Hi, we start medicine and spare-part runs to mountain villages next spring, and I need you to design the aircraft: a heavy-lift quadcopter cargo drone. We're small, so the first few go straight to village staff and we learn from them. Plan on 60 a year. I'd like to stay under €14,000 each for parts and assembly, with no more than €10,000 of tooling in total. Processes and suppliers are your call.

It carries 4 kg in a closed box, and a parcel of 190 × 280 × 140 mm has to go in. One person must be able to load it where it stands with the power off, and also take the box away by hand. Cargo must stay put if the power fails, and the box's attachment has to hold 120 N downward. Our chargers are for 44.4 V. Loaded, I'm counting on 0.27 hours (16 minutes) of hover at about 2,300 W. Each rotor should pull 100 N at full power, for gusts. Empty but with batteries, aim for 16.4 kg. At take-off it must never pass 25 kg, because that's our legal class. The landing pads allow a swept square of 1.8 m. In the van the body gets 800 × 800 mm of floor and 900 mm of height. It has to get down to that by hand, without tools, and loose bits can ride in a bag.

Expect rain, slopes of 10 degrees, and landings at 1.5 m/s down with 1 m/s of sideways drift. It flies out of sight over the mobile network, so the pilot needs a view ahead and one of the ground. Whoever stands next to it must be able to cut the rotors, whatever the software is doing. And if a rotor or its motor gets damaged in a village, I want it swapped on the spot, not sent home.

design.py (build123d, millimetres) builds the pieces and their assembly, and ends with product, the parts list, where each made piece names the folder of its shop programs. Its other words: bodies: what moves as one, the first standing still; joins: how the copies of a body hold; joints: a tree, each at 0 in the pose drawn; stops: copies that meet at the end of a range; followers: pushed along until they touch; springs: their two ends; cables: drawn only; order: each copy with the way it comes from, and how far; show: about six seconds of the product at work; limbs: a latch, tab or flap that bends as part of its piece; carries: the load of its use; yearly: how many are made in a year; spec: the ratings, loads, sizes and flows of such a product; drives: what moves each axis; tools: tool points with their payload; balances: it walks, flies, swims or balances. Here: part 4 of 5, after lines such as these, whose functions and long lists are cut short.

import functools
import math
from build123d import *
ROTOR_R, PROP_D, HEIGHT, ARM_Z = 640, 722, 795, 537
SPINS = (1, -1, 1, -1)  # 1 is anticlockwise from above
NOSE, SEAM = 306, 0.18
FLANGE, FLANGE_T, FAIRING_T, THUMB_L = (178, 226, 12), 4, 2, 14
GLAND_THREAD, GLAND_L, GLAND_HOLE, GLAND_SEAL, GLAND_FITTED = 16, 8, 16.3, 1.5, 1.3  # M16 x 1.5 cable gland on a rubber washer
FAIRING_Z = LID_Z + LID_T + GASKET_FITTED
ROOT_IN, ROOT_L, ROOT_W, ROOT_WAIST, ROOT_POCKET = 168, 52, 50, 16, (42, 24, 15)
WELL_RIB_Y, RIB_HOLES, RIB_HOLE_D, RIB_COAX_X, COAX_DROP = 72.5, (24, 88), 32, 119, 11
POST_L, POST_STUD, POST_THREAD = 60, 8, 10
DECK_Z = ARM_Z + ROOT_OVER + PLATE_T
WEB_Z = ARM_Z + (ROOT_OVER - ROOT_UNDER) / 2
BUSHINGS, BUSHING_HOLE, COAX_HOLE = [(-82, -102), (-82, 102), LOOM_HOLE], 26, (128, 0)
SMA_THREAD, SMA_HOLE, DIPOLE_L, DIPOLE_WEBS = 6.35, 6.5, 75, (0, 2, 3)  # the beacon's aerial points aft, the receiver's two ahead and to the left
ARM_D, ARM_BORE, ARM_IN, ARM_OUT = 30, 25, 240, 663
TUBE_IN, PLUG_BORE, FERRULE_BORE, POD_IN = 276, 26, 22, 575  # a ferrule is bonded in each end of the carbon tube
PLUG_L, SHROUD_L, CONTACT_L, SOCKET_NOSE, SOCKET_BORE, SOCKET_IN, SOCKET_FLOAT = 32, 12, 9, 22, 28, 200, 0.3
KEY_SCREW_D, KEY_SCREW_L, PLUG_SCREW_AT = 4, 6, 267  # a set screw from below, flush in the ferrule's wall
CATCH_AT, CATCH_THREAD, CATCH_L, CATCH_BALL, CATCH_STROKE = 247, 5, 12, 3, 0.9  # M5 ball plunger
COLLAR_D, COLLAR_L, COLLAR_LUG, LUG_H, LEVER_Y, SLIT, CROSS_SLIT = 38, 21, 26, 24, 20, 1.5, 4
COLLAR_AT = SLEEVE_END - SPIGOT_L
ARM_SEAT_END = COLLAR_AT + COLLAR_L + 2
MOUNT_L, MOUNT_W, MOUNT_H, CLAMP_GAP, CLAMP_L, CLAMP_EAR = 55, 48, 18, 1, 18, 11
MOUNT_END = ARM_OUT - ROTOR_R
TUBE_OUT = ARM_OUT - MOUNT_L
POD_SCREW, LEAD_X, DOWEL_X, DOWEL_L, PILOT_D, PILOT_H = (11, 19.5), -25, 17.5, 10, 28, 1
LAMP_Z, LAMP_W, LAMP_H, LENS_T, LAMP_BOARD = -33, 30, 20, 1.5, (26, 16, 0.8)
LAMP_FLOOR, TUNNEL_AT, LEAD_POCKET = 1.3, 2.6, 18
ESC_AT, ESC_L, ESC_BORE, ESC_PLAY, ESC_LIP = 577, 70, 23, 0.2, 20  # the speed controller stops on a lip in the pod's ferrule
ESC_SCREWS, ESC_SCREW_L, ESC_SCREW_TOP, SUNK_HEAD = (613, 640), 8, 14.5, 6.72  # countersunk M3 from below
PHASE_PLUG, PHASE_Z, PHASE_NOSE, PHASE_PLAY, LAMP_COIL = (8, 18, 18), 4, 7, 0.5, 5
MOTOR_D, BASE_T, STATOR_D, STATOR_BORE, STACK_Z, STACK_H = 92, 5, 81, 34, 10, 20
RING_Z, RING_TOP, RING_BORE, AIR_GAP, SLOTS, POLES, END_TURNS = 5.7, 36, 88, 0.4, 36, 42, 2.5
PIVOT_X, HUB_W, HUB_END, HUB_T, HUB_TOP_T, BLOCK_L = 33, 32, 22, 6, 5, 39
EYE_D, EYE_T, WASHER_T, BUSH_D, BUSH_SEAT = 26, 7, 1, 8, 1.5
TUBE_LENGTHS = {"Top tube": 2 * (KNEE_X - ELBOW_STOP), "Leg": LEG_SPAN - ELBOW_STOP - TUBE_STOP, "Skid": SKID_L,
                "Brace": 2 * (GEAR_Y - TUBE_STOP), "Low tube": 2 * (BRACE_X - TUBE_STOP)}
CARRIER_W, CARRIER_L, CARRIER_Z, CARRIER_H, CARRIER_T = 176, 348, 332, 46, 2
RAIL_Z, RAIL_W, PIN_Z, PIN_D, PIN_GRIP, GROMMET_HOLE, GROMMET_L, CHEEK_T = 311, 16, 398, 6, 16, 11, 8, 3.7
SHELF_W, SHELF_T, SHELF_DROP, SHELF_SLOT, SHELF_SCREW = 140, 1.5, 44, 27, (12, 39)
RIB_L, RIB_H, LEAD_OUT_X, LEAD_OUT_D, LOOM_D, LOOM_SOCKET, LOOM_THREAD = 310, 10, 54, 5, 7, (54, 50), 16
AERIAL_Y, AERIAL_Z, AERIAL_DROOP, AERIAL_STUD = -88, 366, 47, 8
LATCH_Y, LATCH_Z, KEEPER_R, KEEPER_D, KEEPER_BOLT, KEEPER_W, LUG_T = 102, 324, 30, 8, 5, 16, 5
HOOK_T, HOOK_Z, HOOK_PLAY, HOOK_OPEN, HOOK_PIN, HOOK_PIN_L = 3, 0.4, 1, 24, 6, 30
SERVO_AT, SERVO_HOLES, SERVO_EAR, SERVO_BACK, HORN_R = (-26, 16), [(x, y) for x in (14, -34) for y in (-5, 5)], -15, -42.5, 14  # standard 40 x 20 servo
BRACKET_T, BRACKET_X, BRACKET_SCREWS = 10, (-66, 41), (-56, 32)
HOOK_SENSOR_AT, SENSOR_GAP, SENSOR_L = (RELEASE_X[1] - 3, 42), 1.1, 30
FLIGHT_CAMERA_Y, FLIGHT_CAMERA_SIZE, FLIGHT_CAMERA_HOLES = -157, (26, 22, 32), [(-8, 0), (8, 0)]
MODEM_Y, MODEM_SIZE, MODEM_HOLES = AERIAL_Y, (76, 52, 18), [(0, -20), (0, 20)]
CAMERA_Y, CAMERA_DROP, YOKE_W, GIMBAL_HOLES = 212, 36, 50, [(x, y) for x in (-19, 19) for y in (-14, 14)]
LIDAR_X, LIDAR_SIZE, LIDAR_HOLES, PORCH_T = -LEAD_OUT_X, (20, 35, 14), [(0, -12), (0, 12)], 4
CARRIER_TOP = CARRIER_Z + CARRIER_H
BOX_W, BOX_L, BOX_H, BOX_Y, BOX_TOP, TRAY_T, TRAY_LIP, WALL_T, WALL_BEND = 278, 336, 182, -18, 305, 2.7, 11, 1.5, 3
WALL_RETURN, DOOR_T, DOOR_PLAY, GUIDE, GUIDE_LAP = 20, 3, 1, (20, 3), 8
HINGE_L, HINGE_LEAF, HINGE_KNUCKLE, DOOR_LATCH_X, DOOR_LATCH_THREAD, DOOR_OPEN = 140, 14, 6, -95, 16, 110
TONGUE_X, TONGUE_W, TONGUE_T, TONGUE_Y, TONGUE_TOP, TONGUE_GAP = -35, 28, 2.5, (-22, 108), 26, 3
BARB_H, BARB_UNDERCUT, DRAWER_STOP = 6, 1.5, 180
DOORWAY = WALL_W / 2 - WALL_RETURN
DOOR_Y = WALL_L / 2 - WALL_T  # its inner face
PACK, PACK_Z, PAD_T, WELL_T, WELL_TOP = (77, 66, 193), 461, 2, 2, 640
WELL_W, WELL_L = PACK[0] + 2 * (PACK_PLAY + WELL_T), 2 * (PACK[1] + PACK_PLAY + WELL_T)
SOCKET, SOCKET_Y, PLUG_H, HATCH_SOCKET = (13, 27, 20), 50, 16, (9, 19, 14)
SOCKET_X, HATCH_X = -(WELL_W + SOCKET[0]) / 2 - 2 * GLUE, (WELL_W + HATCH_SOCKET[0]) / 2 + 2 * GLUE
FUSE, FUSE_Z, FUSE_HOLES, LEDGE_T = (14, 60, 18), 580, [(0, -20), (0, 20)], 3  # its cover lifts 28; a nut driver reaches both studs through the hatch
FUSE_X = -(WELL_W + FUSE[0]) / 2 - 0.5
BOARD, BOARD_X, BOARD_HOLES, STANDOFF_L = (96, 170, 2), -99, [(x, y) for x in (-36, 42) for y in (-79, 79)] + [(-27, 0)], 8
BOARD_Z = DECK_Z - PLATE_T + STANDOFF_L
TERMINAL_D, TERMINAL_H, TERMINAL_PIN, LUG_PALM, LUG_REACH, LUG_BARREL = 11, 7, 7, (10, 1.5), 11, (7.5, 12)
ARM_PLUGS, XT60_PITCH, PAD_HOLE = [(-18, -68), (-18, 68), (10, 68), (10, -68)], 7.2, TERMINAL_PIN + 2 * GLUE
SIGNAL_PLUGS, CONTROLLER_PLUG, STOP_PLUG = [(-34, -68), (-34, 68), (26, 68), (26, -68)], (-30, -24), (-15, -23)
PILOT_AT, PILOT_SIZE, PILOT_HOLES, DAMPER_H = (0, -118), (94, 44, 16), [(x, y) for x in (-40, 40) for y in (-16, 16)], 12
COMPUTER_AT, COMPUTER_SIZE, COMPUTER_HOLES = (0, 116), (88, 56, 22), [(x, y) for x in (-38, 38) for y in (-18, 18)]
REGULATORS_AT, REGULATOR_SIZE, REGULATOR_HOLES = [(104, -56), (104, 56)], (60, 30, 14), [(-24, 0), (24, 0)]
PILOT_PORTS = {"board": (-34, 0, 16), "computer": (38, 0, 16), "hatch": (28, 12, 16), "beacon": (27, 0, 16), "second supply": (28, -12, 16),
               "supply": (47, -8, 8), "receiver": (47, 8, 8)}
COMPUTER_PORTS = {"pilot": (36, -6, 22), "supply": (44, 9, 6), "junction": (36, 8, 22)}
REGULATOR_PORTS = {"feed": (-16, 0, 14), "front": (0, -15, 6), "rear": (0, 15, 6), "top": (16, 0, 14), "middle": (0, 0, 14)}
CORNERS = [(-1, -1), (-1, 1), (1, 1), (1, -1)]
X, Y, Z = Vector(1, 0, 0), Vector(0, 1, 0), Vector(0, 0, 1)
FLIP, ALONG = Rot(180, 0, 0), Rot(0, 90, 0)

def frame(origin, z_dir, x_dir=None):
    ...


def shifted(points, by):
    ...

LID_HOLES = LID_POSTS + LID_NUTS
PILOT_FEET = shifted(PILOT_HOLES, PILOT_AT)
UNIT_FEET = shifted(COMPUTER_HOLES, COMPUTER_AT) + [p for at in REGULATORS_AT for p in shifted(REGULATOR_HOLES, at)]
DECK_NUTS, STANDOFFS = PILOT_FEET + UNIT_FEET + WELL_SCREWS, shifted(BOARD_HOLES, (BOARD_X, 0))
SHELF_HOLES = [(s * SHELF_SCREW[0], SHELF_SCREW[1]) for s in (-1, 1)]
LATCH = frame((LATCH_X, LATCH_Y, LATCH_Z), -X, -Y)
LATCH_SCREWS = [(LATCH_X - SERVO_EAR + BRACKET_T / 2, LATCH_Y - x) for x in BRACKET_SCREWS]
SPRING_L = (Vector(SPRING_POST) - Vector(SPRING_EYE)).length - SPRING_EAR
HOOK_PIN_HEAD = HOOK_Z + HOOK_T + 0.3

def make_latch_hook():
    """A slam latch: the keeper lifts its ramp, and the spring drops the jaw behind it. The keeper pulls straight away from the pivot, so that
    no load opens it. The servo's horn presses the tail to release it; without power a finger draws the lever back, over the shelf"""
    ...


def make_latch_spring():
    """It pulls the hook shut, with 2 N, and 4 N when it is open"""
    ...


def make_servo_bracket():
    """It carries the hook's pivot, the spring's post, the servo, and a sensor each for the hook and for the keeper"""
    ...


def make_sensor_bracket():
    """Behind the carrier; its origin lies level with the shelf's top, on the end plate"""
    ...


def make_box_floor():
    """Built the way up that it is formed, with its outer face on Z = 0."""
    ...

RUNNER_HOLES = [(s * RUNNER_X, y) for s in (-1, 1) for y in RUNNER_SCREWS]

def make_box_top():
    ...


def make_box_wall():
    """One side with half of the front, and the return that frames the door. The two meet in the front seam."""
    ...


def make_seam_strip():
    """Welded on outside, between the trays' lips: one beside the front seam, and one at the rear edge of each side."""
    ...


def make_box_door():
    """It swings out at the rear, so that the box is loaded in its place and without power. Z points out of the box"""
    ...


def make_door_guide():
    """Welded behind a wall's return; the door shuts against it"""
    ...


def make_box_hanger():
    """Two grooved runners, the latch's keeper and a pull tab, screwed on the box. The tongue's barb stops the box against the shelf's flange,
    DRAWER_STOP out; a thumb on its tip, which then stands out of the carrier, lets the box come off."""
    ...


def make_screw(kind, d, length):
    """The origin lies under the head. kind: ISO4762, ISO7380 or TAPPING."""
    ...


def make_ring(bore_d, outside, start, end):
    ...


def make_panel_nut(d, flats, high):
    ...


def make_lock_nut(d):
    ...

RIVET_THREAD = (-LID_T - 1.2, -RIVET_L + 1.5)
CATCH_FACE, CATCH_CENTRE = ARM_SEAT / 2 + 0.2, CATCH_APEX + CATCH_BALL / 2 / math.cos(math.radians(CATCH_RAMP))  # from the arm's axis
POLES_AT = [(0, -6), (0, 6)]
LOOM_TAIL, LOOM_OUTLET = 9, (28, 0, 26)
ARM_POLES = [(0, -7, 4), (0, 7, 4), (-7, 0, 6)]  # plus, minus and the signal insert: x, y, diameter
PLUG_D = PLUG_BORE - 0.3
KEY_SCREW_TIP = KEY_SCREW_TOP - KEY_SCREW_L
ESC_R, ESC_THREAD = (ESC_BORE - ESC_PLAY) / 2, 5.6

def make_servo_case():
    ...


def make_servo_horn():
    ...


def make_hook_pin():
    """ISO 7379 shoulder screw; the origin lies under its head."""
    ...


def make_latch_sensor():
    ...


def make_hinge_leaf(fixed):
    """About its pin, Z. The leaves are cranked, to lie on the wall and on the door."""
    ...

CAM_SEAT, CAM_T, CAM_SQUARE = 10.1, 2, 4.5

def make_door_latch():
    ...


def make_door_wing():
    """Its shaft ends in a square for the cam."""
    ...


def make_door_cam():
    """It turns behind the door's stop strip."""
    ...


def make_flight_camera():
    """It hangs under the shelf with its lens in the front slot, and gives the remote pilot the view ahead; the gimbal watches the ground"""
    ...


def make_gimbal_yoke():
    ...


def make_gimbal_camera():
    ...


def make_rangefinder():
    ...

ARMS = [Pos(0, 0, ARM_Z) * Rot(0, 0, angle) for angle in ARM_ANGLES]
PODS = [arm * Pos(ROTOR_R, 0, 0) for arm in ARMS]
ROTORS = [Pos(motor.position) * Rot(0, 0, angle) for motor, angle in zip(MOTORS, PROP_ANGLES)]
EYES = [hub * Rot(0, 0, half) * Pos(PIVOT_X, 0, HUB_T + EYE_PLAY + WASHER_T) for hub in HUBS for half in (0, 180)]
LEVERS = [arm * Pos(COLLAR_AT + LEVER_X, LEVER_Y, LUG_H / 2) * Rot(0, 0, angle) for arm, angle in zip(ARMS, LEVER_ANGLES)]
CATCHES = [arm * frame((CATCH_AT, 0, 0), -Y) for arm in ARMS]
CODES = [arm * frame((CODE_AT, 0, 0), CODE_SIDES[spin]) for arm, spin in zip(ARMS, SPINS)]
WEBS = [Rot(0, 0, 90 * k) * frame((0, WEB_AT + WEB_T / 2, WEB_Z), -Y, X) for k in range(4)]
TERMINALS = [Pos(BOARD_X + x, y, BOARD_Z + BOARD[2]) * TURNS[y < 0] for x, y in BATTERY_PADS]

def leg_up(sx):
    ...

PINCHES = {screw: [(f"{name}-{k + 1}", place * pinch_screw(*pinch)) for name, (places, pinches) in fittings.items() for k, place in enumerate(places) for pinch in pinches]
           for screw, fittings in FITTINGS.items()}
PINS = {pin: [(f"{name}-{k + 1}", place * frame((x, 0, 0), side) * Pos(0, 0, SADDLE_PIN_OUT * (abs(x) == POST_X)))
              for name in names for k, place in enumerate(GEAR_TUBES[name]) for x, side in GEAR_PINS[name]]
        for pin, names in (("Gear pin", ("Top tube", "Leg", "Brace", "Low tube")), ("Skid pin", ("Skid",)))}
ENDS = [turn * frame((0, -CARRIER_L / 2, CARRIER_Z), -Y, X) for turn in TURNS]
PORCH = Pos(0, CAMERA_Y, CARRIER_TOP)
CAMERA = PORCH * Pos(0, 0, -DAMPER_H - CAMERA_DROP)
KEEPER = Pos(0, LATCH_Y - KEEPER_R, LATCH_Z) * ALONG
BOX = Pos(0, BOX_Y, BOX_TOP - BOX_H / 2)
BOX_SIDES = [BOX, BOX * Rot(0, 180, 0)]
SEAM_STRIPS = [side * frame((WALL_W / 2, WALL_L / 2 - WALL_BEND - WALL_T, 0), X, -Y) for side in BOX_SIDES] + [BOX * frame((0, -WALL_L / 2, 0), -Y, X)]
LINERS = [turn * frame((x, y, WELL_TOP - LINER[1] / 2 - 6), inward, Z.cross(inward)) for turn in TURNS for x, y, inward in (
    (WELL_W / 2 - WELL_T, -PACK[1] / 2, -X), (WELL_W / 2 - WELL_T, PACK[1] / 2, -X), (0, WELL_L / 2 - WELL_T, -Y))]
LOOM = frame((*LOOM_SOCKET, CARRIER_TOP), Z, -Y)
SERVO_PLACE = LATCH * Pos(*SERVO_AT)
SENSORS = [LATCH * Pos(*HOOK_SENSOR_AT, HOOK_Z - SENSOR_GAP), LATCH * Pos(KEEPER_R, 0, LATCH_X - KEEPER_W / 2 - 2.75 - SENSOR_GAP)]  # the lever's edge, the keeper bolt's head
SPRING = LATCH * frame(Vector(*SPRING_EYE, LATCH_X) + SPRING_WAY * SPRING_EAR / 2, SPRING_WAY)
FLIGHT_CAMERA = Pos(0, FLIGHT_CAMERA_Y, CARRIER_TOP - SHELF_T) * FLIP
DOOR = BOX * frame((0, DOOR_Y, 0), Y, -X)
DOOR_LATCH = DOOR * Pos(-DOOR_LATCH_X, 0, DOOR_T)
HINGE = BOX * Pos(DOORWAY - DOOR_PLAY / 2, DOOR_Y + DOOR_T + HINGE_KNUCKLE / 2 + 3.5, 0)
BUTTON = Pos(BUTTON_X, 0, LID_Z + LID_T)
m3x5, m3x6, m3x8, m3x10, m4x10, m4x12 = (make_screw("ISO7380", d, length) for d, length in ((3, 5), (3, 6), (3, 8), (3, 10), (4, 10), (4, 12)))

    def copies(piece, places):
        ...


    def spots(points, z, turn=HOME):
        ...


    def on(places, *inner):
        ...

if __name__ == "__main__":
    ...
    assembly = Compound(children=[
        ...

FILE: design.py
        FLIGHT_CAMERA * make_flight_camera(),  # Flight camera-1
        *copies(m3x6, on([FLIGHT_CAMERA], *spots(FLIGHT_CAMERA_HOLES, -SHELF_T, FLIP))),  # Camera screw
        LATCH * make_servo_bracket(),  # Servo bracket-1
        SERVO_PLACE * make_servo_case(),  # Servo case-1
        SERVO_PLACE * make_servo_horn(),  # Servo horn-1
        SERVO_PLACE * Pos(-HORN_R, 0, 0) * make_screw("ISO4762", 3, 4),  # Hook screw-1
        LATCH * Pos(0, 0, HOOK_Z) * make_latch_hook(),  # Latch hook-1
        LATCH * Pos(0, 0, HOOK_PIN_HEAD) * make_hook_pin(),  # Hook pin-1
        LATCH * Pos(0, 0, HOOK_PIN_HEAD - HOOK_PIN_L) * FLIP * make_lock_nut(KEEPER_BOLT),  # Hook nut-1
        SPRING * make_latch_spring(),  # Latch spring-1
        *copies(make_latch_sensor(), SENSORS),  # Latch sensor
        *copies(make_panel_nut(8, 13, 4), on([LATCH], *spots([HOOK_SENSOR_AT, (KEEPER_R, 0)], SERVO_EAR), *spots([HOOK_SENSOR_AT, (KEEPER_R, 0)], SERVO_EAR - BRACKET_T, FLIP))),  # Sensor nut
        *copies(make_screw("TAPPING", 2.9, 9.5), on([SERVO_PLACE], *spots(SERVO_HOLES, SERVO_EAR + 2.5)) + spots(LATCH_SCREWS, CARRIER_TOP)),  # Servo screw
        Pos(0, CARRIER_L / 2 + CARRIER_T, CARRIER_TOP) * make_sensor_bracket(),  # Sensor bracket-1
        *copies(m3x10, on(ENDS[1:], *spots(SHELF_HOLES, CARRIER_T + PORCH_T))),  # Bracket screw
        CAMERA * make_gimbal_yoke(),  # Gimbal yoke-1
        CAMERA * make_gimbal_camera(),  # Gimbal camera-1
        PORCH * Pos(LIDAR_X, 0, 0) * FLIP * make_rangefinder(),  # Rangefinder-1
        *copies(m3x8, on([PORCH], *spots(GIMBAL_HOLES + shifted(LIDAR_HOLES, (LIDAR_X, 0)), PORCH_T))),  # Sensor screw

        BOX * Pos(0, 0, BOX_H / 2) * make_box_top(),  # Box top-1
        BOX * Pos(0, 0, -BOX_H / 2) * FLIP * make_box_floor(),  # Box floor-1
        *copies(make_box_wall(), BOX_SIDES),  # Box wall
        *copies(make_seam_strip(), SEAM_STRIPS),  # Seam strip
        *copies(make_door_guide(), on(BOX_SIDES, frame((DOORWAY - GUIDE_LAP, DOOR_Y, 0), -Y, X))),  # Door guide
        DOOR * make_box_door(),  # Box door-1
        HINGE * make_hinge_leaf(True),  # Wall leaf-1
        HINGE * make_hinge_leaf(False),  # Door leaf-1
        DOOR_LATCH * make_door_latch(),  # Door latch-1
        DOOR_LATCH * make_door_wing(),  # Door wing-1
        DOOR_LATCH * make_door_cam(),  # Door cam-1
        DOOR_LATCH * Pos(0, 0, -CAM_SEAT - CAM_T) * FLIP * m3x6,  # Cam screw-1
        DOOR_LATCH * Pos(0, 0, -DOOR_T) * FLIP * make_panel_nut(DOOR_LATCH_THREAD, 19, 4),  # Door nut-1
        Pos(0, 0, BOX_TOP) * make_box_hanger(),  # Box hanger-1
        *copies(make_screw("TAPPING", 4.2, 13), spots(RUNNER_HOLES, BOX_TOP - TRAY_T, FLIP)),  # Runner screw
        KEEPER * Pos(0, 0, KEEPER_W / 2) * make_screw("ISO7380", KEEPER_BOLT, 25),  # Keeper bolt-1
        KEEPER * make_ring(KEEPER_BOLT + 0.3, KEEPER_D, LUG_T - KEEPER_W / 2, KEEPER_W / 2 - LUG_T),  # Keeper sleeve-1
        KEEPER * FLIP * Pos(0, 0, KEEPER_W / 2) * make_lock_nut(KEEPER_BOLT),  # Keeper nut-1
    ])


# ================================================================ Product
def each(name, *numbers):
    return [f"{name}-{n}" for n in numbers]


def run(name, first, last):
    return each(name, *range(first, last + 1))


def share(name, count, k):
    """The k-th set of that many copies."""
    return run(name, k * count + 1, (k + 1) * count)


def made(material, finish, *names):
    return {name: {"folder": name.lower().replace(" ", "_"), "material": material, "finish": finish} for name in names}


def standard(size, finish, *names):
    return {name: {"bought": size, "finish": finish} for name in names}


def unit(name, grams, finish="black plastic", material="ABS", threads=()):
    return {"bought": name, "grams": grams, "finish": finish, "material": material, **({"threads": list(threads)} if threads else {})}


def thread(male, d, pitch, start, end, at=((0, 0),)):
    return [{"male": male, "d": d, "pitch": pitch, "from": [x, y, start], "to": [x, y, end]} for x, y in at]


def tapped(holes):
    return thread(False, 3, 0.5, 0, 7, holes)


def side_threads(d, pitch, *ends):
    return [{"male": False, "d": d, "pitch": pitch, "from": start, "to": end} for start, end in ends]


ALUMINIUM, SHEET, BLACK, GREY = "aluminium 6061-T6", "aluminium 5052-H32", "#121214 anodised", "#5c5c59 plastic"
SERVO = "brushless servo 40 x 20, 12 V, 6 N m class, limited to 2 A and 3.4 N m, with horn"
GIMBAL = "gimbal camera 12 V 4 W, brushless tilt motor with encoder"
MOTOR = "frameless outrunner motor 8120, 36N42P, 100 rpm/V, 44.4 V 70 A"
CATCH = "ball plunger M5 x 12, heavy spring 15 to 22 N"
STOP = "emergency stop switch 22 mm, 3 NC with gold contacts, 60 V 3 A, IP65"
BLADE = "folding propeller blade 28.4 in, carbon composite, {}, sold in matched pairs balanced to G 6.3"
DOOR_HINGE = "weldable polypropylene hinge 140 x 30, opens 110 degrees"
WING_LATCH = "quarter-turn wing latch M16 with detents"
PIECES = {
    **made("ABS", "#08080a paint", "Upper shell", "Belly shell"),
    **made(SHEET, "#08080a paint", "Lid"),
    **made(ALUMINIUM, BLACK, "Lower plate", "Upper plate", "Shear web", "Well rib", "Root block", "Root sleeve", "Arm collar", "Pylon", "Cross brace", "Post bush", "Battery bar",
           "Pod ferrule", "Motor mount", "Mount cap", "Motor base", "Motor bell", "Hub", "Hub plate", "Saddle", "Carrier end", "Corner angle"),
    **made(SHEET, BLACK, "Carrier side", "Carrier shelf"),
    **made(ALUMINIUM, "#34353a anodised", "Root ferrule", "Clockwise root ferrule"),
    **made("aluminium 7075-T6", "#222225 paint", *TUBE_LENGTHS),
    **made("aluminium A356", "#141416 paint", "Elbow", "Foot tee", "Tee"),
    **made("PA12", "#08080a paint", "Fairing", "Antenna cap"),
    **made("PA12", "#141416 plastic", "Battery well", "Lamp tab", "Skid tip", "Hanger", "Servo bracket",
           "Sensor bracket", "Box hanger", "Lap strip", "Coaming"),
    **made("rubber EPDM", "black rubber", "Battery pad", "Skid shoe"),
    **made("PP", GREY, "Box top", "Box floor", "Box wall", "Box door", "Door guide", "Seam strip"),
    **made("PET", "white plastic", "Water barrier"),
    **made("foam", "black rubber", "Lid gasket", "Hatch gasket", "Nose seal", "Bar pad", "Pack liner"),  # closed-cell EPDM
    **made("stainless steel 303", "stainless steel", "Motor shaft", "Bearing spacer", "Pivot bush"),
    **made("stainless steel 304", "stainless steel", "Latch hook", "Latch spring"),
    **made("acetal (POM)", "black plastic", "Blade washer"),
    **made("acrylic", "#24090b plastic", "Lamp lens"),
    **made("FR4", "green plastic", "Power board", "Lamp board"),
    # Every screw into metal goes in with thread locker; those that a hand turns have a nylon patch
    **standard("ISO7380 M3x5", "stainless steel", "Carrier screw"),
    **standard("ISO7380 M3x6", "stainless steel", "Board screw", "Unit screw", "Modem screw", "Camera screw", "Cam screw"),
    **standard("ISO7380 M3x8", "stainless steel", "Sensor screw", "Tab screw", "Well screw", "Fuse screw"),
    **standard("ISO7380 M3x10", "stainless steel", "Bracket screw"),
    **standard("ISO7380 M4x10", "stainless steel", "Root screw"),
    **standard("ISO7380 M4x12", "stainless steel", "Lid screw"),
    **standard("ISO7380 M4x22", "blackened steel", "Pivot screw"),
    **standard("ISO10511 M4", "zinc steel", "Pivot nut"),
    **standard("ISO10642 M3x8", "blackened steel", "Controller screw"),
    **standard("ISO4762 M3x12", "stainless steel", "Clamp screw"),
    **standard("ISO4762 M3x4", "stainless steel", "Hook screw"),
    **standard("ISO4026 M4x6", "blackened steel", "Key screw"),
    **standard("ISO7380 M5x8", "stainless steel", "Terminal screw"),
    **standard("ISO7380 M5x10", "stainless steel", "Shaft screw"),
    **standard("DIN137 M5", "stainless steel", "Terminal washer"),
    **standard("ISO4762 M3x16", "blackened steel", "Hub screw", "Motor screw"),
    **standard("ISO4762 M4x65", "zinc steel", "Saddle screw"),
    **standard("ISO4762 M4x20", "blackened steel", "Pod screw"),
    **standard("ISO4762 M4x90", "zinc steel", "Saddle clamp screw"),
    **standard("TAPPING 2.9x9.5", "stainless steel", "Servo screw"),
    **standard("TAPPING 2.9x13", "stainless steel", "Pinch screw"),
    **standard("TAPPING 4.2x13", "stainless steel", "Runner screw"),
    **standard("ISO2338 4x6", "stainless steel", "Arm key"),
    **standard("ISO2338 2x4", "stainless steel", "Collar dowel"),
    **standard("ISO2338 3x6", "stainless steel", "Code key"),
    **standard("ISO2338 4x10", "stainless steel", "Sleeve dowel", "Pod dowel"),
    **standard("ISO7380 M5x25", "zinc steel", "Keeper bolt"),
    **standard("ISO7040 M5", "stainless steel", "Keeper nut", "Hook nut"),
    **standard("ISO4035 M8x1", "stainless steel", "Sensor nut"),
    **standard("CLINCH M3", "stainless steel", "Shelf nut", "Deck nut"),
    **standard("STANDOFF M3x8", "stainless steel", "Standoff"),
    **standard("INSERT M4x6", "brass", "Bar insert"),
    **standard("ORING 12x2", "black rubber", "Friction ring"),
    **standard("ORING 24x2", "black rubber", "Float ring"),
    **standard("BEARING 6901", "steel", "Bearing outer ring", "Bearing inner ring"),
    **{f"{hand.capitalize()} blade": unit(BLADE.format(hand), 48, "#47484e plastic", "carbon fibre") for hand in ("anticlockwise", "clockwise")},
    "Arm tube": unit(f"roll-wrapped carbon tube {ARM_D} x {ARM_BORE} x {TUBE_OUT - TUBE_IN}, ground, high modulus, 200 GPa", 115, "#34353a plastic", "carbon fibre"),
    "Gear pin": unit("spring pin ISO 8752 3 x 26", 0.9, "blackened steel", "stainless spring steel 301"),
    "Skid pin": unit("spring pin ISO 8752 3 x 30", 1, "blackened steel", "stainless spring steel 301"),
    "Hook pin": unit("shoulder screw ISO 7379 6 x 30, M5", 10, "stainless steel", "stainless steel 303", thread(True, KEEPER_BOLT, 0.8, -HOOK_PIN_L, -HOOK_PIN_L - 9.5)),
    "Wall leaf": unit(DOOR_HINGE, 9, GREY, "PP"),

    "Door leaf": unit(DOOR_HINGE, 5, GREY, "PP"),
    "Door latch": unit(WING_LATCH, 3, material="PA6", threads=thread(True, DOOR_LATCH_THREAD, 1.5, 0, -10)),
    "Door wing": unit(WING_LATCH, 3, material="PA6-GF30", threads=thread(False, 3, 0.5, 0.3 - CAM_SEAT - CAM_T, -3)),
    "Door cam": unit("cranked latch cam 26, grip 6", 6, "zinc steel", "steel DC01"),
    "Door nut": unit("plastic panel nut M16 x 1.5", 1, material="PA6", threads=thread(False, DOOR_LATCH_THREAD, 1.5, 0, 4)),
    "Shaft washer": unit("large washer ISO 7093 M5", 1.5, "stainless steel", "stainless steel 304"),
    "Post": unit("hexagon spacer M4 x 60, male-female", 7, "aluminium", ALUMINIUM, thread(True, 4, 0.7, 0, -POST_STUD) + thread(False, 4, 0.7, POST_L, POST_L - POST_THREAD)),
    "Rivet nut": {**unit("closed-end sealing rivet nut M4, grip 0.5 to 2", 0.9, "aluminium", SHEET, thread(False, 4, 0.7, *RIVET_THREAD)), "set": True},
    "Thumb screw": unit("star thumb screw M4 x 14", 3, threads=thread(True, 4, 0.7, 0, -THUMB_L), material="stainless steel 304"),
    "Clamp lever": unit("clamping lever screw M4 x 20", 12, threads=thread(True, 4, 0.7, 0, -20), material="stainless steel 304"),
    "Catch body": unit(CATCH, 1.1, "stainless steel", "stainless steel 303", thread(True, CATCH_THREAD, 0.8, 0, CATCH_L)),
    "Catch ball": unit(CATCH, 0.1, "stainless steel", "stainless steel 420"),
    "Keeper sleeve": unit("spacer sleeve 5.3 x 8 x 6", 1.3, "stainless steel", "stainless steel 303"),
    "Locking pin": unit("ball lock pin 6 x 16", 12, "blackened steel", "stainless steel 304"),
    "Cargo isolator": unit("isolating grommet 6 x 11 x 2", 1.2, "black rubber", "rubber EPDM"),
    "Loom grommet": unit("cable grommet 5 x 11 x 1.5", 1.2, "black rubber", "rubber EPDM"),
    "Coax grommet": unit("cable grommet 5 x 11 x 1.5", 1.2, "black rubber", "rubber EPDM"),
    "Gland": unit("gland M16 x 1.5, clamping range 4.5 to 10, IP68", 6, material="PA6", threads=thread(True, GLAND_THREAD, 1.5, 0, -GLAND_L)),
    "Gland seal": unit("sealing washer 16 x 20 x 1.5", 0.1, "black rubber", "rubber EPDM"),
    "Gland nut": unit("gland nut M16 x 1.5", 1.5, material="PA6", threads=thread(False, GLAND_THREAD, 1.5, 0, 5)),
    "Cable bushing": unit("cable grommet 22 x 26 x 1.5", 2, "black rubber", "rubber EPDM"),
    "Damper": unit("silicone gel mount 10 x 12, 0.35 N/mm, M3 male-female", 2, "black rubber", "silicone", thread(True, 3, 0.5, DAMPER_H, DAMPER_H + 5) + thread(False, 3, 0.5, 0, 5)),
    "Stator": unit(MOTOR, 330, "copper", "electrical steel M270-35A"),
    "Magnet ring": unit(MOTOR, 150, "#0c0c0e paint", "mild steel S235"),
    "Speed controller": unit("potted speed controller 44.4 V 80 A, sensorless, opto input, lamp output 12 V limited to 50 mA", 60, "aluminium", ALUMINIUM,
                             side_threads(3, 0.5, *[([x, 0, -ESC_R], [x, 0, ESC_THREAD - ESC_R]) for x in ESC_SCREWS])),
    "Phase plug": unit("keyed motor plug MR60, 3 poles, 60 A", 6, "yellow plastic", "PA6"),
    "Arm plug": unit("shrouded round plug 26, 2 x 60 A + 2 signals", 18, "yellow plastic", "PA6",
                     side_threads(KEY_SCREW_D, 0.7, ([PLUG_D / 2, 0, PLUG_SCREW_AT], [KEY_SCREW_TIP, 0, PLUG_SCREW_AT]))),
    "Arm socket": unit("floating round socket 28, 2 x 60 A + 2 signals", 24, "yellow plastic", "PA6"),
    "Power plug": unit("anti-spark plug QS8, keyed, with shrouded sleeves, 110 A, 300 A peak", 16, "yellow plastic", "PA6"),
    "Power socket": unit("anti-spark socket QS8, keyed, with shrouded pins, 110 A, 300 A peak", 16, "yellow plastic", "PA6"),
    "Main terminal": unit("solder-in board terminal M5, 180 A", 4, "brass", "brass C360", thread(False, 5, 0.8, TERMINAL_H, -BOARD[2])),
    "Cable lug": unit("right-angle crimp lug M5 for 8 AWG, tinned", 5, "chrome", "copper"),
    "Loom junction": unit("junction block with four keyed sockets, 17 poles, 5 A", 12, material="PA6"),
    "Main fuse": unit("covered fuse holder with MIDI fuse 150 A 58 V", 35, material="PA6-GF30", threads=tapped(FUSE_HOLES)),
    "Hatch plug": unit("latching plug, 12 poles at 3 mm", 3, material="PA6"),
    "Hatch socket": unit("latching socket, 12 poles at 3 mm", 3, material="PA6"),
    "Loom plug": unit("angled M12 plug, 17 poles, IP67", 18, material="PA6", threads=thread(True, 12, 1, 13, 6)),
    "Loom socket": unit("M12 panel socket, 17 poles, IP67", 16, "chrome", "zinc", thread(False, 12, 1, 13, 5) + thread(True, LOOM_THREAD, 1.5, 0, -LOOM_TAIL)),
    "Loom nut": unit("panel nut M16 x 1.5", 3, "chrome", "brass C360", thread(False, LOOM_THREAD, 1.5, 0, 3)),
    "Battery pack": unit("high-energy lithium polymer battery pack 6S 22.2 V 22 Ah 10C, with protection, thermistor and lifting strap", 1990, "#2b3d66 plastic"),
    "Regulator": unit("step-down regulator 60 V to 12 V 5 A and 5 V 5 A, fused", 45, "aluminium", ALUMINIUM),
    "Flight controller": unit("flight controller 5 V 3 W, two supply inputs, three inertial units, barometer", 75, "orange plastic"),
    "Computer": unit("companion computer 12 V 6 W", 130, "aluminium", ALUMINIUM),
    "Receiver": unit("pilot receiver 2.4 GHz with two aerial sockets, 5 V 0.5 W", 12),
    "Stop receiver": unit("two-way radio stop receiver with built-in aerial and one normally closed contact, 5 V 0.3 W", 15),
    "Beacon": unit("remote identification beacon with aerial socket and position input, 5 V 0.3 W", 12, "white plastic"),
    "Dipole": unit("2.4 GHz dipole antenna on SMA bulkhead", 7, threads=thread(True, SMA_THREAD, 0.706, 0, -AERIAL_STUD)),
    "Satellite receiver": unit("satellite receiver with antenna, 5 V 0.5 W", 26),
    "Compass": unit("compass module 5 V 0.05 W", 2),
    "Flight camera": unit("wide-angle USB camera with cone lens, 5 V 1 W, IP67", 20, threads=tapped(FLIGHT_CAMERA_HOLES)),
    "Modem": unit("LTE modem 12 V 4 W", 90, BLACK, ALUMINIUM, tapped(MODEM_HOLES)),
    "Aerial": unit("LTE swivel antenna on SMA bulkhead", 24, threads=thread(True, SMA_THREAD, 0.706, 0, -AERIAL_STUD)),
    "Aerial nut": unit("SMA nut 1/4-36", 0.5, "brass", "brass C360", thread(False, SMA_THREAD, 0.706, 0, 2)),
    "Rangefinder": unit("laser rangefinder 5 V 0.5 W", 10, threads=tapped(LIDAR_HOLES)),
    "Latch sensor": unit("inductive proximity sensor M8 x 30, range 3, 12 V 0.1 W", 6, "stainless steel", "stainless steel 304", thread(True, 8, 1, 0, -SENSOR_L)),
    "Servo case": unit(SERVO, 66),
    "Servo horn": unit(SERVO, 5, "aluminium", ALUMINIUM, thread(False, 3, 0.5, 0, -4, [(-HORN_R, 0)])),
    "Gimbal yoke": unit(GIMBAL, 60, threads=thread(False, 3, 0.5, CAMERA_DROP, CAMERA_DROP - 6, GIMBAL_HOLES)),
    "Gimbal camera": unit(GIMBAL, 55),
    "Stop switch": unit(STOP, 26, threads=thread(True, 22, 1, 0, -14)),
    "Stop knob": unit(STOP, 9, "#e03a30 plastic"),
    "Stop nut": unit("panel nut M22 x 1", 2, threads=thread(False, 22, 1, 0, 4)),
}
FOLD = math.degrees(math.atan2(PIVOT_X - BLOCK_L / 2, HUB_W / 2) + math.acos(EYE_D / 2 / math.hypot(PIVOT_X - BLOCK_L / 2, HUB_W / 2)))
DRAWER_OUT, TONGUE_DOWN, UP, DOWN = 420, 3.5, Z, -Z
ARM_TUBES = run("Arm tube", 1, 4)
FERRULES = [f"{'Root' if spin > 0 else 'Clockwise root'} ferrule-{k // 2 + 1}" for k, spin in enumerate(SPINS)]
BLADES = [f"{'Anticlockwise' if SPINS[k // 2] > 0 else 'Clockwise'} blade-{k // 4 * 2 + k % 2 + 1}" for k in range(8)]
BOX_PARTS = ["Box top-1", "Box floor-1", *run("Box wall", 1, 2), *run("Door guide", 1, 2), *run("Seam strip", 1, 3), "Box hanger-1", *run("Runner screw", 1, 6),
             "Keeper bolt-1", "Keeper sleeve-1", "Keeper nut-1", "Wall leaf-1"]
bodies = {"frame": ["Lower plate-1"], "horn": ["Servo horn-1", "Hook screw-1"], "hook": ["Latch hook-1"], "box": BOX_PARTS,
          "door": ["Box door-1", "Door leaf-1", "Door latch-1", "Door nut-1"], "door cam": ["Door wing-1", "Door cam-1", "Cam screw-1"], "camera": ["Gimbal camera-1"], "stop knob": ["Stop knob-1"]}
PLATES = ["Lower plate-1", "Upper plate-1"]
joins, joints, stops, followers, drives = [], [], [], [], []


def way(place, direction):
    return (place * Pos(direction)).position - place.position


def put(names, source=None, travel=40):
    return {"put": [names] if isinstance(names, str) else names, **({"from": source, "travel": travel} if source else {})}


def group(name, steps, source, travel):
    return [{"group": name, "steps": steps}, put("@" + name, source, travel)]


def pinch_steps(*fittings):
    return [put(f"{screw}-{k + 1}", way(place, Z), 18) for screw, places in PINCHES.items() for k, (name, place) in enumerate(places) if name in fittings]


def pin_steps(*tubes):
    return [put(f"{pin}-{k + 1}", way(place, Z), 32) for pin, places in PINS.items() for k, (name, place) in enumerate(places) if name in tubes]


def root_steps(k):
    n, out = k + 1, way(ARMS[k], X)
    floating = [put(f"Arm socket-{n}"), put(share("Float ring", 2, k), out, 40)]
    return group(f"root {n}", [put(f"Root block-{n}"), put(f"Root sleeve-{n}", out, 60), *group(f"socket {n}", floating, -out, 90),
                               put(share("Sleeve dowel", 2, k), UP, 15), put(f"Arm key-{n}", UP, 15), put(f"Code key-{n}", way(CODES[k], Z), 15),
                               put(f"Nose seal-{n}", out, 25), put(f"Arm collar-{n}", out, 15), put(f"Collar dowel-{n}", DOWN, 10)], UP, 70)


def web_steps(k):
    if k not in DIPOLE_WEBS:
        return [put(f"Shear web-{k + 1}", UP, 70)]
    n, out = DIPOLE_WEBS.index(k) + 1, way(WEBS[k], -Z)
    return group(f"web {k + 1}", [put(f"Shear web-{k + 1}"), put(f"Dipole-{n}", out, 15), put(f"Aerial nut-{n + 2}", -out, 12)], UP, 70)


def arm_steps(k):
    n, out = k + 1, way(ARMS[k], X)
    lower, upper = 2 * k + 1, 2 * k + 2
    bell = [put(f"Motor bell-{n}"), put(f"Motor shaft-{n}", UP, 50), put(f"Magnet ring-{n}", DOWN, 40)]
    motor = [put(f"Motor base-{n}"), put(f"Pod dowel-{n}", DOWN, 15), put([f"Bearing outer ring-{lower}", f"Bearing inner ring-{lower}"], DOWN, 15),
             put(f"Bearing spacer-{n}", UP, 30), put([f"Bearing outer ring-{upper}", f"Bearing inner ring-{upper}"], UP, 15), put([f"Stator-{n}", f"Phase plug-{n}"], UP, 40),
             *group(f"bell {n}", bell, UP, 40), put(f"Shaft washer-{n}", DOWN, 15), put(f"Shaft screw-{n}", DOWN, 20), put(f"Motor mount-{n}", DOWN, 25),
             put(share("Motor screw", 4, k), DOWN, 25)]
    lamp = [put(f"Lamp tab-{n}"), put(f"Lamp board-{n}", out, 10), put(f"Lamp lens-{n}", out, 10)]
    # As the controller slides home, its supply leads come out at the root.
    arm = [put(ARM_TUBES[k]), put(FERRULES[k], -out, ARM_SEAT_END - TUBE_IN + 10), put(f"Pod ferrule-{n}", out, TUBE_OUT - POD_IN + 10),
           put(f"Speed controller-{n}", out, ARM_OUT - ESC_AT + 10), put(share("Controller screw", 2, k), DOWN, 12), put(f"Arm plug-{n}", -out, PLUG_L + 10),
           put(f"Key screw-{n}", DOWN, 10), *group(f"motor {n}", motor, UP, 25), put(share("Mount cap", 2, k), DOWN, 25), put(share("Pod screw", 4, k), DOWN, 30),
           *group(f"lamp {n}", lamp, out, 30), put(share("Tab screw", 2, k), out, 20)]
    return group(f"arm {n}", arm, out, 120) + [put(f"Clamp lever-{n}", UP, 30), put([f"Catch body-{n}", f"Catch ball-{n}"], way(CATCHES[k], Z), 15)]


def propeller_steps(k):
    n, washers = k + 1, share("Blade washer", 4, k)
    return [put(f"Hub-{n}", UP, 15), put(share("Hub screw", 4, k), UP, 25), put(share("Pivot bush", 2, k), UP, 15), put(share("Friction ring", 2, k), UP, 15),
            put(washers[::2], UP, 15), put(BLADES[2 * k:2 * k + 2], UP, 40), put(washers[1::2], UP, 10), put(f"Hub plate-{n}", UP, 10),
            *[put(f"Pivot nut-{b + 1}", way(EYES[b], X), 20) for b in (2 * k, 2 * k + 1)], put(share("Pivot screw", 2, k), UP, 25)]


def gear_side_steps(k):
    """A skid with its two legs, its brace and the elbows."""
    front, rear = ((1, 2), (4, 3))[k]
    up, ends = leg_up(2 * k - 1), ((front, -Y), (rear, Y))
    brace = [put(f"Brace-{k + 1}"), *[put(f"Tee-{n + 4}", out, 100) for n, out in ends], *[put(f"Tee-{n}", out, 35) for n, out in ends], *pin_steps(f"Brace-{k + 1}")]
    tips = [step for n, out in ends for step in group(f"tip {n}", [put(f"Skid tip-{n}"), put(f"Skid shoe-{n}", X, 30)], out, 40)]
    return [put(f"Skid-{k + 1}"), *[put(f"Foot tee-{n}", out, 120) for n, out in ends], *tips, *pin_steps(f"Skid-{k + 1}"),
            put(each("Leg", front, rear), up, 45), *group(f"brace {k + 1}", brace, up, 370), put(each("Elbow", front, rear), up, 50), *pin_steps(*each("Leg", front, rear)),
            *pinch_steps(*[copy for name in ("Foot tee", "Skid tip", "Tee") for copy in each(name, front, rear)])]


for k, (arm, rotor) in enumerate(zip(ARMS, ROTORS)):
    n = k + 1
    bodies[f"arm {n}"] = ([ARM_TUBES[k], FERRULES[k]] + share("Controller screw", 2, k)
                          + [f"{name}-{n}" for name in ("Pod ferrule", "Arm plug", "Key screw", "Speed controller", "Phase plug", "Motor mount", "Pod dowel", "Lamp tab", "Lamp board",
                                                        "Lamp lens", "Motor base", "Stator")]
                          + share("Mount cap", 2, k) + share("Pod screw", 4, k) + share("Motor screw", 4, k) + share("Tab screw", 2, k) + share("Bearing outer ring", 2, k))
    bodies[f"lever {n}"], bodies[f"catch {n}"] = [f"Clamp lever-{n}"], [f"Catch ball-{n}"]
    bodies[f"rotor {n}"] = ([f"{name}-{n}" for name in ("Motor shaft", "Bearing spacer", "Motor bell", "Magnet ring", "Shaft washer", "Shaft screw", "Hub", "Hub plate")]
                            + [c for name in ("Bearing inner ring", "Pivot bush", "Friction ring", "Pivot screw", "Pivot nut") for c in share(name, 2, k)]
                            + share("Hub screw", 4, k) + share("Blade washer", 4, k))
    joints += [{"name": f"lever {n}", "type": "screw", "on": "frame", "moves": f"lever {n}", "at": LEVERS[k].position, "axis": Z, "pitch": 0.7,
                "range": [0, 30 * 360], "comes_out": True},
               {"name": f"catch {n}", "type": "slide", "on": "frame", "moves": f"catch {n}", "at": (CATCHES[k] * Pos(0, 0, CATCH_CENTRE)).position,
                "axis": way(CATCHES[k], Z), "range": [0, CATCH_STROKE], "holds_by": [f"Catch body-{n}", f"Catch ball-{n}"]},
               {"name": f"arm {n}", "type": "slide", "on": "frame", "moves": f"arm {n}", "at": (arm * Pos(NOSE, 0, 0)).position, "axis": way(arm, X),
                "range": [0, COLLAR_AT + COLLAR_L - ARM_IN + 12], "comes_out": True, "after": {f"lever {n}": 360}, "holds_by": [f"Arm collar-{n}", ARM_TUBES[k]]},
               {"name": f"rotor {n}", "type": "hinge", "on": f"arm {n}", "moves": f"rotor {n}", "at": rotor.position, "axis": SPINS[k] * Z}]
    stops.append({"joint": f"arm {n}", "at": 0, "between": [FERRULES[k], f"Root sleeve-{n}"]})
    followers.append({"joint": f"catch {n}", "between": [f"Catch ball-{n}", FERRULES[k]], "toward": -1})  # keeps a loose arm in, with 20 N
    drives.append({"joint": f"rotor {n}", "by": [f"Stator-{n}", f"Magnet ring-{n}"], "rated": 1.9, "peak": 3.8, "speed": 3700 * 6, "brake": False})
    for b in (2 * k, 2 * k + 1):
        bodies[f"blade {b + 1}"] = [BLADES[b]]
        joints.append({"name": f"blade {b + 1}", "type": "hinge", "on": f"rotor {n}", "moves": f"blade {b + 1}", "at": EYES[b].position, "axis": Z,
                       "range": [-round(FOLD, 1), round(FOLD, 1)], "holds_by": [f"Blade washer-{2 * b + 1}", BLADES[b]]})
        stops += [{"joint": f"blade {b + 1}", "at": s * round(FOLD, 1), "between": [BLADES[b], f"Hub-{n}"]} for s in (-1, 1)]
        joins += [[f"Bearing outer ring-{b + 1}", f"Motor base-{n}", "press"], [f"Mount cap-{b + 1}", f"Pod ferrule-{n}", "clamp"]]
    joins += [[f"{a}-{n}", f"{b}-{n}", how] for a, b, how in (
        ("Root sleeve", "Root block", "glue"), ("Arm key", "Root sleeve", "press"), ("Code key", "Root sleeve", "press"), ("Arm collar", "Root sleeve", "glue"),
        ("Collar dowel", "Arm collar", "press"), ("Skid shoe", "Skid tip", "glue"), ("Pod dowel", "Motor base", "press"), ("Stator", "Motor base", "glue"),
        ("Phase plug", "Motor base", "glue"), ("Pod ferrule", "Arm tube", "glue"),
        ("Motor shaft", "Motor bell", "press"), ("Magnet ring", "Motor bell", "glue"), ("Lamp board", "Lamp tab", "glue"), ("Lamp lens", "Lamp tab", "glue"))]
    joins += [[dowel, f"Root block-{n}", "press"] for dowel in share("Sleeve dowel", 2, k)]
    joins += [[FERRULES[k], ARM_TUBES[k], "glue"], [f"Pylon-{n}", "Belly shell-1", "glue"], *[[f"Shear web-{n}", plate, "glue"] for plate in PLATES]]
    joins += [[f"Lap strip-{n}", "Belly shell-1", "glue"], [f"Shelf nut-{n}", "Carrier shelf-1", "press"],
              [f"Locking pin-{n}", f"Hanger-{n}", "snap"]]  # its balls lock until its button is pushed
    side, end = (CORNERS[k][0] > 0) + 1, (CORNERS[k][1] > 0) + 1
    joins += [[fitting, pipe, "clamp"] for fitting, pipes in (
        (f"Elbow-{n}", (f"Leg-{n}", f"Top tube-{end}")), (f"Foot tee-{n}", (f"Leg-{n}", f"Skid-{side}")), (f"Tee-{n}", (f"Leg-{n}", f"Brace-{side}")),
        (f"Tee-{n + 4}", (f"Brace-{side}", f"Low tube-{end}")), (f"Skid tip-{n}", (f"Skid-{side}",)), (f"Saddle-{n}", (f"Top tube-{end}",)),
        (f"Hanger-{n}", (f"Top tube-{end}",))) for pipe in pipes]

LID_BUSHES, SHELL_NUTS, HATCH_NUTS = run("Post bush", 1, 4), run("Rivet nut", 1, 8), run("Rivet nut", 9, 12)
CLINCHED = run("Standoff", 1, len(STANDOFFS)) + run("Deck nut", 1, len(DECK_NUTS))
joins += [[f"{pin}-{k + 1}", name, "press"] for pin, places in PINS.items() for k, (name, _) in enumerate(places)]
joins += [["Coaming-1", "Lid-1", "glue"], ["Cross brace-1", "Belly shell-1", "glue"], ["Wall leaf-1", "Box wall-1", "weld"], ["Door leaf-1", "Box door-1", "weld"],
          ["Antenna cap-1", "Fairing-1", "glue"], ["Hatch gasket-1", "Fairing-1", "glue"], ["Bar pad-1", "Battery bar-1", "glue"],
          ["Battery pad-1", "Battery well-1", "glue"], ["Hatch socket-1", "Battery well-1", "glue"],
          ["Hatch plug-1", "Hatch socket-1", "press"],  # held by its own latch
          *[[taped, "Upper plate-1", "glue"] for taped in ("Receiver-1", "Beacon-1", "Loom junction-1", "Stop receiver-1")]]  # foam tape
joins += [[copy, other, how] for group_of, other, how in (
    (LID_BUSHES, "Upper shell-1", "glue"), (SHELL_NUTS, "Upper shell-1", "stake"), (HATCH_NUTS, "Lid-1", "stake"),
    (CLINCHED, "Upper plate-1", "press"), (run("Pack liner", 1, len(LINERS)), "Battery well-1", "glue")) for copy in group_of]
for n in (1, 2):
    joins += [[f"Satellite receiver-{n}", "Fairing-1", "glue"], [f"Compass-{n}", "Fairing-1", "glue"],
              [f"Power socket-{n}", "Battery well-1", "glue"], [f"Water barrier-{n}", "Upper plate-1", "glue"],
              [f"Main terminal-{n}", "Power board-1", "solder"], *[[f"Well rib-{n}", other, "glue"] for other in PLATES + each("Shear web", 2, 4)],
              [f"Bar insert-{n}", "Battery well-1", "press"],  # knurled and set with heat
              [f"Power plug-{n}", f"Power socket-{n}", "press"],  # held by its sprung contacts
              *[[f"Box wall-{n}", other, "weld"] for other in ("Box top-1", "Box floor-1", f"Door guide-{n}", f"Seam strip-{n}")]]  # hot-air welds
joins += [["Box wall-1", other, "weld"] for other in ("Box wall-2", "Seam strip-3")]

joints += [
    {"name": "latch", "type": "hinge", "on": "frame", "moves": "horn", "at": SERVO_PLACE.position, "axis": -X, "range": [0, 90]},
    {"name": "hook", "type": "hinge", "on": "frame", "moves": "hook", "at": LATCH.position, "axis": -X, "range": [0, HOOK_OPEN]},
    {"name": "drawer", "type": "slide", "on": "frame", "moves": "box", "at": [0, 0, RAIL_Z], "axis": -Y, "range": [0, DRAWER_OUT], "comes_out": True,
     "after": {"latch": 90, "box stop": TONGUE_DOWN}, "holds_by": ["Latch hook-1", "Keeper sleeve-1"]},
    {"name": "door latch", "type": "hinge", "on": "door", "moves": "door cam", "at": DOOR_LATCH.position, "axis": Y, "range": [0, 90], "holds_by": ["Door latch-1", "Door wing-1"]},
    {"name": "door", "type": "hinge", "on": "box", "moves": "door", "at": HINGE.position, "axis": -Z, "range": [0, DOOR_OPEN],
     "after": {"door latch": 90}, "holds_by": ["Door cam-1", "Door guide-2"]},
    {"name": "camera tilt", "type": "hinge", "on": "frame", "moves": "camera", "at": CAMERA.position, "axis": -X, "range": [0, 90]},
    {"name": "stop button", "type": "slide", "on": "frame", "moves": "stop knob", "at": BUTTON.position, "axis": -Z, "range": [0, 3], "holds_by": ["Stop switch-1", "Stop knob-1"]}]
stops += [{"joint": "drawer", "at": 0, "between": ["Box hanger-1", "Carrier side-1"]}, {"joint": "door", "at": 0, "between": ["Box door-1", "Door guide-2"]},
          *[{"joint": "hook", "at": angle, "between": ["Latch hook-1", "Carrier shelf-1"]} for angle in (0, HOOK_OPEN)],
          {"joint": "stop button", "at": 3, "between": ["Stop knob-1", "Stop switch-1"]}]
followers.append({"joint": "hook", "between": ["Latch hook-1", "Hook screw-1"], "toward": -1})
springs = [{"copy": "Latch spring-1", "from": ["hook", SPRING.position], "to": ["frame", (SPRING * Pos(0, 0, SPRING_L)).position]}]
limbs = [{"name": "box stop", "of": "Box hanger-1", "at": [TONGUE_X, TONGUE_Y[1] - 3, BOX_TOP + TONGUE_TOP - TONGUE_T / 2], "axis": X, "range": [0, TONGUE_DOWN],
          "box": [[TONGUE_X - TONGUE_W / 2 - 1, TONGUE_Y[0] - 1, TONGUE_TOP - 2 * TONGUE_T], [TONGUE_X + TONGUE_W / 2 + 1, TONGUE_Y[1] - 3, TONGUE_TOP + BARB_H + 1]]}]
drives += [{"joint": "latch", "by": ["Servo case-1", "Servo horn-1"], "rated": 2, "peak": 3.4, "speed": 300, "brake": False},
           {"joint": "camera tilt", "by": ["Gimbal yoke-1", "Gimbal camera-1"], "rated": 0.03, "peak": 0.08, "speed": 90, "brake": False}]

well = [put("Battery well-1"), put(run("Bar insert", 1, 2), UP, 10), put([*run("Power socket", 1, 2), "Hatch socket-1"], UP, 30), put("Battery pad-1", UP, 210),
        put(run("Pack liner", 1, len(LINERS)), UP, 60), put("Main fuse-1", -X, 25), put(run("Fuse screw", 1, 2), DOWN, 15)]
ribs = [step for n in (1, 2) for step in group(f"rib {n}", [put(f"Well rib-{n}"), put(f"Coax grommet-{n + 1}", Y, 10)], UP, 70)]
deck = [put("Upper plate-1"), put(CLINCHED, DOWN, 15), put([*run("Cable bushing", 1, 3), "Coax grommet-1"], UP, 10),
        *group("board", [put("Power board-1"), put(run("Main terminal", 1, 2), UP, 10)], UP, 30), put(run("Board screw", 1, len(STANDOFFS)), UP, 12),
        *group("well", well, UP, 140), put(run("Well screw", 1, 4), UP, 15), *[put(run(name, 1, 2), UP, 15) for name in ("Cable lug", "Terminal washer", "Terminal screw")],
        put(run("Damper", 1, 4), UP, 12), put(["Flight controller-1", "Computer-1", *run("Regulator", 1, 2), "Receiver-1", "Beacon-1", "Loom junction-1", "Stop receiver-1"], UP, 120),
        put(run("Unit screw", 1, len(PILOT_FEET + UNIT_FEET)), UP, 30)]
gear = [*gear_side_steps(0), put(run("Top tube", 1, 2) + run("Low tube", 1, 2), X, 40), put(run("Saddle", 1, 2), X, 360), put(run("Hanger", 1, 2), X, 300),
        put(run("Hanger", 3, 4), X, 130), put(run("Saddle", 3, 4), X, 80), *group("left side", gear_side_steps(1), X, 40), *pin_steps(*run("Top tube", 1, 2), *run("Low tube", 1, 2)),
        *pinch_steps(*run("Elbow", 1, 4), *run("Tee", 5, 8), *run("Hanger", 1, 4))]
door = [put("Box door-1"), put(["Door latch-1", "Door wing-1"], Y, 20), put("Door nut-1", -Y, 20)]
box = [put("Box top-1"), *group("hanger", [put("Box hanger-1"), put("Keeper sleeve-1", UP, 15), put("Keeper bolt-1", X, 30), put("Keeper nut-1", -X, 12)], UP, 10), put(run("Runner screw", 1, 6), DOWN, 20),
       *[step for n in (1, 2) for step in group(f"wall {n}", [put(f"Box wall-{n}"), put(f"Door guide-{n}", -Y, 20)], DOWN, 20)],
       *group("door", door, Y, 30), put(["Wall leaf-1", "Door leaf-1"], Y, 15), put("Door cam-1", -Y, 10), put("Cam screw-1", -Y, 12), put("Box floor-1", DOWN, 20),
       *[put(f"Seam strip-{k + 1}", way(strip, Z), 10) for k, strip in enumerate(SEAM_STRIPS)]]
latch = [put("Servo bracket-1"), put(run("Latch sensor", 1, 2), X, 35), put(run("Sensor nut", 1, 2), -X, 20), put(run("Sensor nut", 3, 4), X, 20),
         put(["Servo case-1", "Servo horn-1"], -X, 45), put(run("Servo screw", 1, 4), -X, 15), put("Hook screw-1", -X, 12), put("Latch hook-1", -X, 10),
         put("Hook pin-1", -X, 45), put("Hook nut-1", X, 15), put("Latch spring-1", -X, 10)]
shelf = [put("Carrier shelf-1"), put(run("Shelf nut", 1, 2), Y, 6), put(run("Shelf nut", 3, 4), -Y, 6), put("Loom socket-1", UP, 15), put("Loom nut-1", DOWN, 15),
         put("Modem-1", DOWN, 50), put(run("Modem screw", 1, 2), UP, 12), {"put": ["Flight camera-1"], "path": [[0, 4, 0], [0, 0, -45]]}, put(run("Camera screw", 1, 2), UP, 12),
         {"group": "latch", "steps": latch}, {"put": ["@latch"], "path": [[0, 3.5, 0], [0, 0, -85]]}, put(run("Servo screw", 5, 6), UP, 15)]
carrier = [put("Carrier end-2"), put(each("Corner angle", 2, 3), -Y, 20), put(run("Carrier screw", 13, 16), Y, 12), put("Carrier side-1", -X, 25), put("Carrier side-2", X, 25),
           put(each("Corner angle", 1, 4), -Y, 20), put(run("Carrier screw", 1, 4), -X, 12), put(run("Carrier screw", 5, 8), X, 12),
           put(run("Cargo isolator", 1, 2), -X, 12), put(run("Cargo isolator", 3, 4), X, 12),
           put("Aerial-1", -X, 15), put("Aerial-2", X, 15), put("Aerial nut-1", X, 12), put("Aerial nut-2", -X, 12), *group("box", box, -Y, 380),
           put("Carrier end-1", -Y, 10), put(run("Carrier screw", 9, 12), -Y, 12), *group("shelf", shelf, UP, 100), put(run("Carrier screw", 17, 18), -Y, 12),
           put(run("Loom grommet", 1, 2), Y, 10), put("Sensor bracket-1", Y, 20), put(run("Bracket screw", 1, 2), Y, 70),
           *group("gimbal", [put(["Gimbal yoke-1", "Gimbal camera-1"]), put(run("Damper", 5, 8), UP, 12)], DOWN, 40), put("Rangefinder-1", DOWN, 30),
           put(run("Sensor screw", 1, 6), UP, 15)]
belly = [put("Belly shell-1"), put("Gland seal-1", DOWN, 10), put("Gland-1", DOWN, 15), put("Gland nut-1", UP, 12), put(run("Pylon", 1, 4), UP, 10),
         put("Cross brace-1", DOWN, 30), put(run("Lap strip", 1, 4), UP, 20)]
lid = [put("Lid-1"), put("Coaming-1", UP, 10), put(HATCH_NUTS, UP, 20), put(["Stop switch-1", "Stop knob-1"], UP, 50), put("Stop nut-1", DOWN, 45)]
hatch = [put("Fairing-1"), put("Satellite receiver-1", UP, 10), put("Antenna cap-1", UP, 20), put(run("Compass", 1, 2), DOWN, 160), put("Satellite receiver-2", DOWN, 90), put("Hatch gasket-1", DOWN, 10)]
order = [put("Lower plate-1"), put("Cable bushing-4", UP, 10), *[step for k in range(4) for step in root_steps(k)], put(run("Root screw", 1, 8), DOWN, 15),
         *[step for k in range(4) for step in web_steps(k)], *ribs, *group("deck", deck, UP, 130), put(run("Root screw", 9, 20), UP, 15), put(run("Post", 1, 4), UP, 15),
         put("Water barrier-1", UP, 110), put("Water barrier-2", UP, 110), *[step for k in range(4) for step in arm_steps(k)],
         *group("belly", belly, DOWN, 110), *group("gear", gear, DOWN, 20),
         put(run("Saddle screw", 1, 4), DOWN, 70), put(run("Saddle clamp screw", 1, 4), DOWN, 95),
         *group("upper shell", [put("Upper shell-1"), put(LID_BUSHES, DOWN, 10), put(SHELL_NUTS, UP, 20)], UP, 130), put("Lid gasket-1", UP, 50),
         *group("lid", lid, UP, 90), put(run("Lid screw", 1, len(LID_HOLES)), UP, 15),
         *group("carrier", carrier, -Y, 450), put(run("Locking pin", 1, 2), -X, 30), put(run("Locking pin", 3, 4), X, 30), put("Loom plug-1", UP, 12),
         *[step for k in range(4) for step in propeller_steps(k)],
         put("Battery pack-1", UP, 210), put("Battery pack-2", UP, 210),
         *group("bar", [put("Battery bar-1"), put("Bar pad-1", DOWN, 10)], UP, 20), put(run("Thumb screw", 5, 6), UP, 15), put("Hatch plug-1", UP, 15),
         put(run("Power plug", 1, 2), UP, 30),
         *group("hatch", hatch, UP, 60), put(run("Thumb screw", 1, 4), UP, 15)]


def lead(d, colour, body, *corners):
    """A cable along straight runs, with bends of 3.4 diameters' radius."""
    corners = [Vector(corner) for corner in corners]
    ways = [(b - a).normalized() for a, b in zip(corners, corners[1:])]
    through = [[body, corners[0], ways[0]]]
    for corner, before, after in zip(corners[1:], ways, ways[1:]):
        reach = 3.4 * d * math.tan(math.radians(before.get_angle(after)) / 2)
        if reach > 0.01:
            through += [[body, corner - before * reach, before], [body, corner + after * reach, after]]
    return {"d": d, "finish": f"{colour} rubber", "through": through + [[body, corners[-1], ways[-1]]]}


def level(z, *points):
    return [(x, y, z) for x, y in points]


def on_board(pad, z=BOARD_Z + BOARD[2]):
    return BOARD_X + pad[0], pad[1], z


def within(place, *points):
    return [(place * Pos(point)).position for point in points]


def pack_leads(k):
    """The sockets' inner poles feed the board, by lugs on its terminals; their outer poles join the packs in series, by ring lugs on the fuse's studs."""
    side, top, lugs = 2 * k - 1, WELL_TOP + PLUG_H, FUSE_Z + FUSE[2] / 2
    leads = [lead(6, colour, "frame", (SOCKET_X, y, top), *level(top + 21, (SOCKET_X, y), (SOCKET_X + 42, y)), (SOCKET_X + 42, y, PACK_Z + PACK[2]))
             for colour, y in zip(("black", "red"), [side * SOCKET_Y + pole for _, pole in POLES_AT])]
    inner, outer = [(SOCKET_X, side * (SOCKET_Y + pole)) for _, pole in POLES_AT]
    barrel, = within(TERMINALS[k], (0, LUG_REACH, TERMINAL_H + LUG_BARREL[1]))
    return leads + [lead(6, ("red", "black")[k], "frame", barrel, barrel + 7 * Z, (*inner, SOCKET_Z - 7), (*inner, SOCKET_Z)),
                    lead(6, ("black", "red")[k], "frame", (*outer, SOCKET_Z), (*outer, lugs), (FUSE_X, side * FUSE[1] / 2, lugs))]


def coiled_lead(d, colour, k, across, up, start, end, turns):
    """A slack lead along an arm, wound about its axis."""
    count = round(4 * turns)
    spins = [ARMS[k] * Pos(start + (end - start) * n / count, 0, 0) * Rot(90 * n, 0, 0) for n in range(count + 1)]
    heading = Vector((end - start) / (2 * math.pi * turns), -up, across).normalized()
    return {"d": d, "finish": f"{colour} rubber", "through": [[f"arm {k + 1}", (spin * Pos(0, across, up)).position, way(spin, heading)] for spin in spins]}


def arm_leads(k):
    """Board to socket inside the body; plug to speed controller, and on to the stator and the lamp, inside the arm.
    The coils give 60 of slack to draw the arm's plug out, and 25 to hold the lamp aside."""
    (x, y), body, far = ARM_PLUGS[k], f"arm {k + 1}", k > 1
    side, leads = math.copysign(1, y), []
    pads = [(x - XT60_PITCH / 2, y), (x + XT60_PITCH / 2, y), SIGNAL_PLUGS[k]]
    slots = ((2, 2.5), (2, -2.5), (6.5, 0)) if far else ((-2.5, 5), (-2.5, -0.5), (-7, 2))  # side by side in the bushing
    poles = [*zip(("red", "black"), ARM_POLES)][::1 if k % 2 else -1] + [("grey", ARM_POLES[2])]
    for (colour, (down, across, _)), pad, (u, v), d, arch in zip(poles, pads, slots, (4, 4, 3), (44, 36, 36)):
        hole, z = (BUSHINGS[0][0] + u, side * (BUSHINGS[1][1] + v)), ARM_Z - down
        turn, end = within(ARMS[k], (LANE_Y * math.sqrt(2) if far else ROOT_IN - 4, across, -down), (SOCKET_IN, across, -down))
        lane = [(-WELL_W / 2, turn.Y, z)] if far else []
        leads += [lead(d, colour, "frame", on_board(pad), on_board(pad, DECK_Z + arch), (*hole, DECK_Z + arch), (*hole, z), *lane, turn, end),
                  coiled_lead(d, colour, k, across, -down, ARM_IN + PLUG_L, ESC_AT, 4.5)]
    leads += [lead(3, "black", body, *within(PODS[k], (LEAD_X, v, PHASE_Z + PHASE_PLUG[2]), (LEAD_X, v, MOUNT_H + STACK_Z - END_TURNS))) for v in (-5, 0, 5)]
    lamp, tunnel = coiled_lead(1.6, "grey", k, 0, LAMP_COIL, ESC_AT + ESC_L + 3, ARM_OUT + 0.5, 1.25), MOUNT_END + TUNNEL_AT
    lamp["through"] += [[body, point, DOWN] for point in within(PODS[k], (tunnel, 0, -LEAD_POCKET / 2), (tunnel, 0, LAMP_Z + LAMP_BOARD[1] / 2 - 2))]
    return leads + [lamp]

def port(at, local, base=DECK_Z):
    return at[0] + local[0], at[1] + local[1], base + local[2]


def overhead(d, colour, start, rise, end, *between):
    """Up from one plug to a height over the upper plate, across, and down into another."""
    return lead(d, colour, "frame", start, *level(DECK_Z + rise, start[:2], *between, end[:2]), end)


def round_corner(d, colour, start, end):
    """From a plug that faces along X to one that faces along Y."""
    return lead(d, colour, "frame", start, (end[0], start[1], start[2]), (end[0], (start[1] + end[1]) / 2, end[2]), end)


def coax(start, slot, dipole, *between):
    """From a radio on the upper plate, down through its grommet, and between the plates to an aerial."""
    (hole,), (before, end) = shifted([slot], COAX_HOLE), within(dipole, (0, 0, -AERIAL_STUD - 12), (0, 0, -AERIAL_STUD))
    under = [*level(DECK_Z - COAX_DROP, hole, *between), before] if between else [(*hole, WEB_Z)]
    return lead(1.8, "black", "frame", start, *level(DECK_Z + 20, start[:2], hole), *under, end)


def carrier_lead(d, offset, *tail):
    """Down from the loom's socket in the shelf, and on to one of the carrier's units."""
    start, = shifted([offset], LOOM_SOCKET)
    return lead(d, "black", "frame", (*start, CARRIER_TOP - LOOM_TAIL), (*start, Vector(tail[0]).Z), *tail)


def hatch_lead(y, *tail):
    """Up from the hatch plug, long enough to lift the fairing and reach the plug."""
    return lead(3, "black", "frame", (HATCH_X, y, WELL_TOP + HATCH_SOCKET[2]), (HATCH_X, y, FAIRING_Z + 56), *tail)


SOCKET_Z, SLOT_Z, LANE_Y = WELL_TOP - SOCKET[2], CARRIER_TOP - SHELF_SLOT, 88
LOOM_END, = within(LOOM, LOOM_OUTLET)
PILOT_ENDS = {name: port(PILOT_AT, local, DECK_Z + DAMPER_H) for name, local in PILOT_PORTS.items()}
COMPUTER_ENDS = {name: port(COMPUTER_AT, local) for name, local in COMPUTER_PORTS.items()}
REGULATOR_ENDS = [{name: port(at, local) for name, local in REGULATOR_PORTS.items()} for at in REGULATORS_AT]
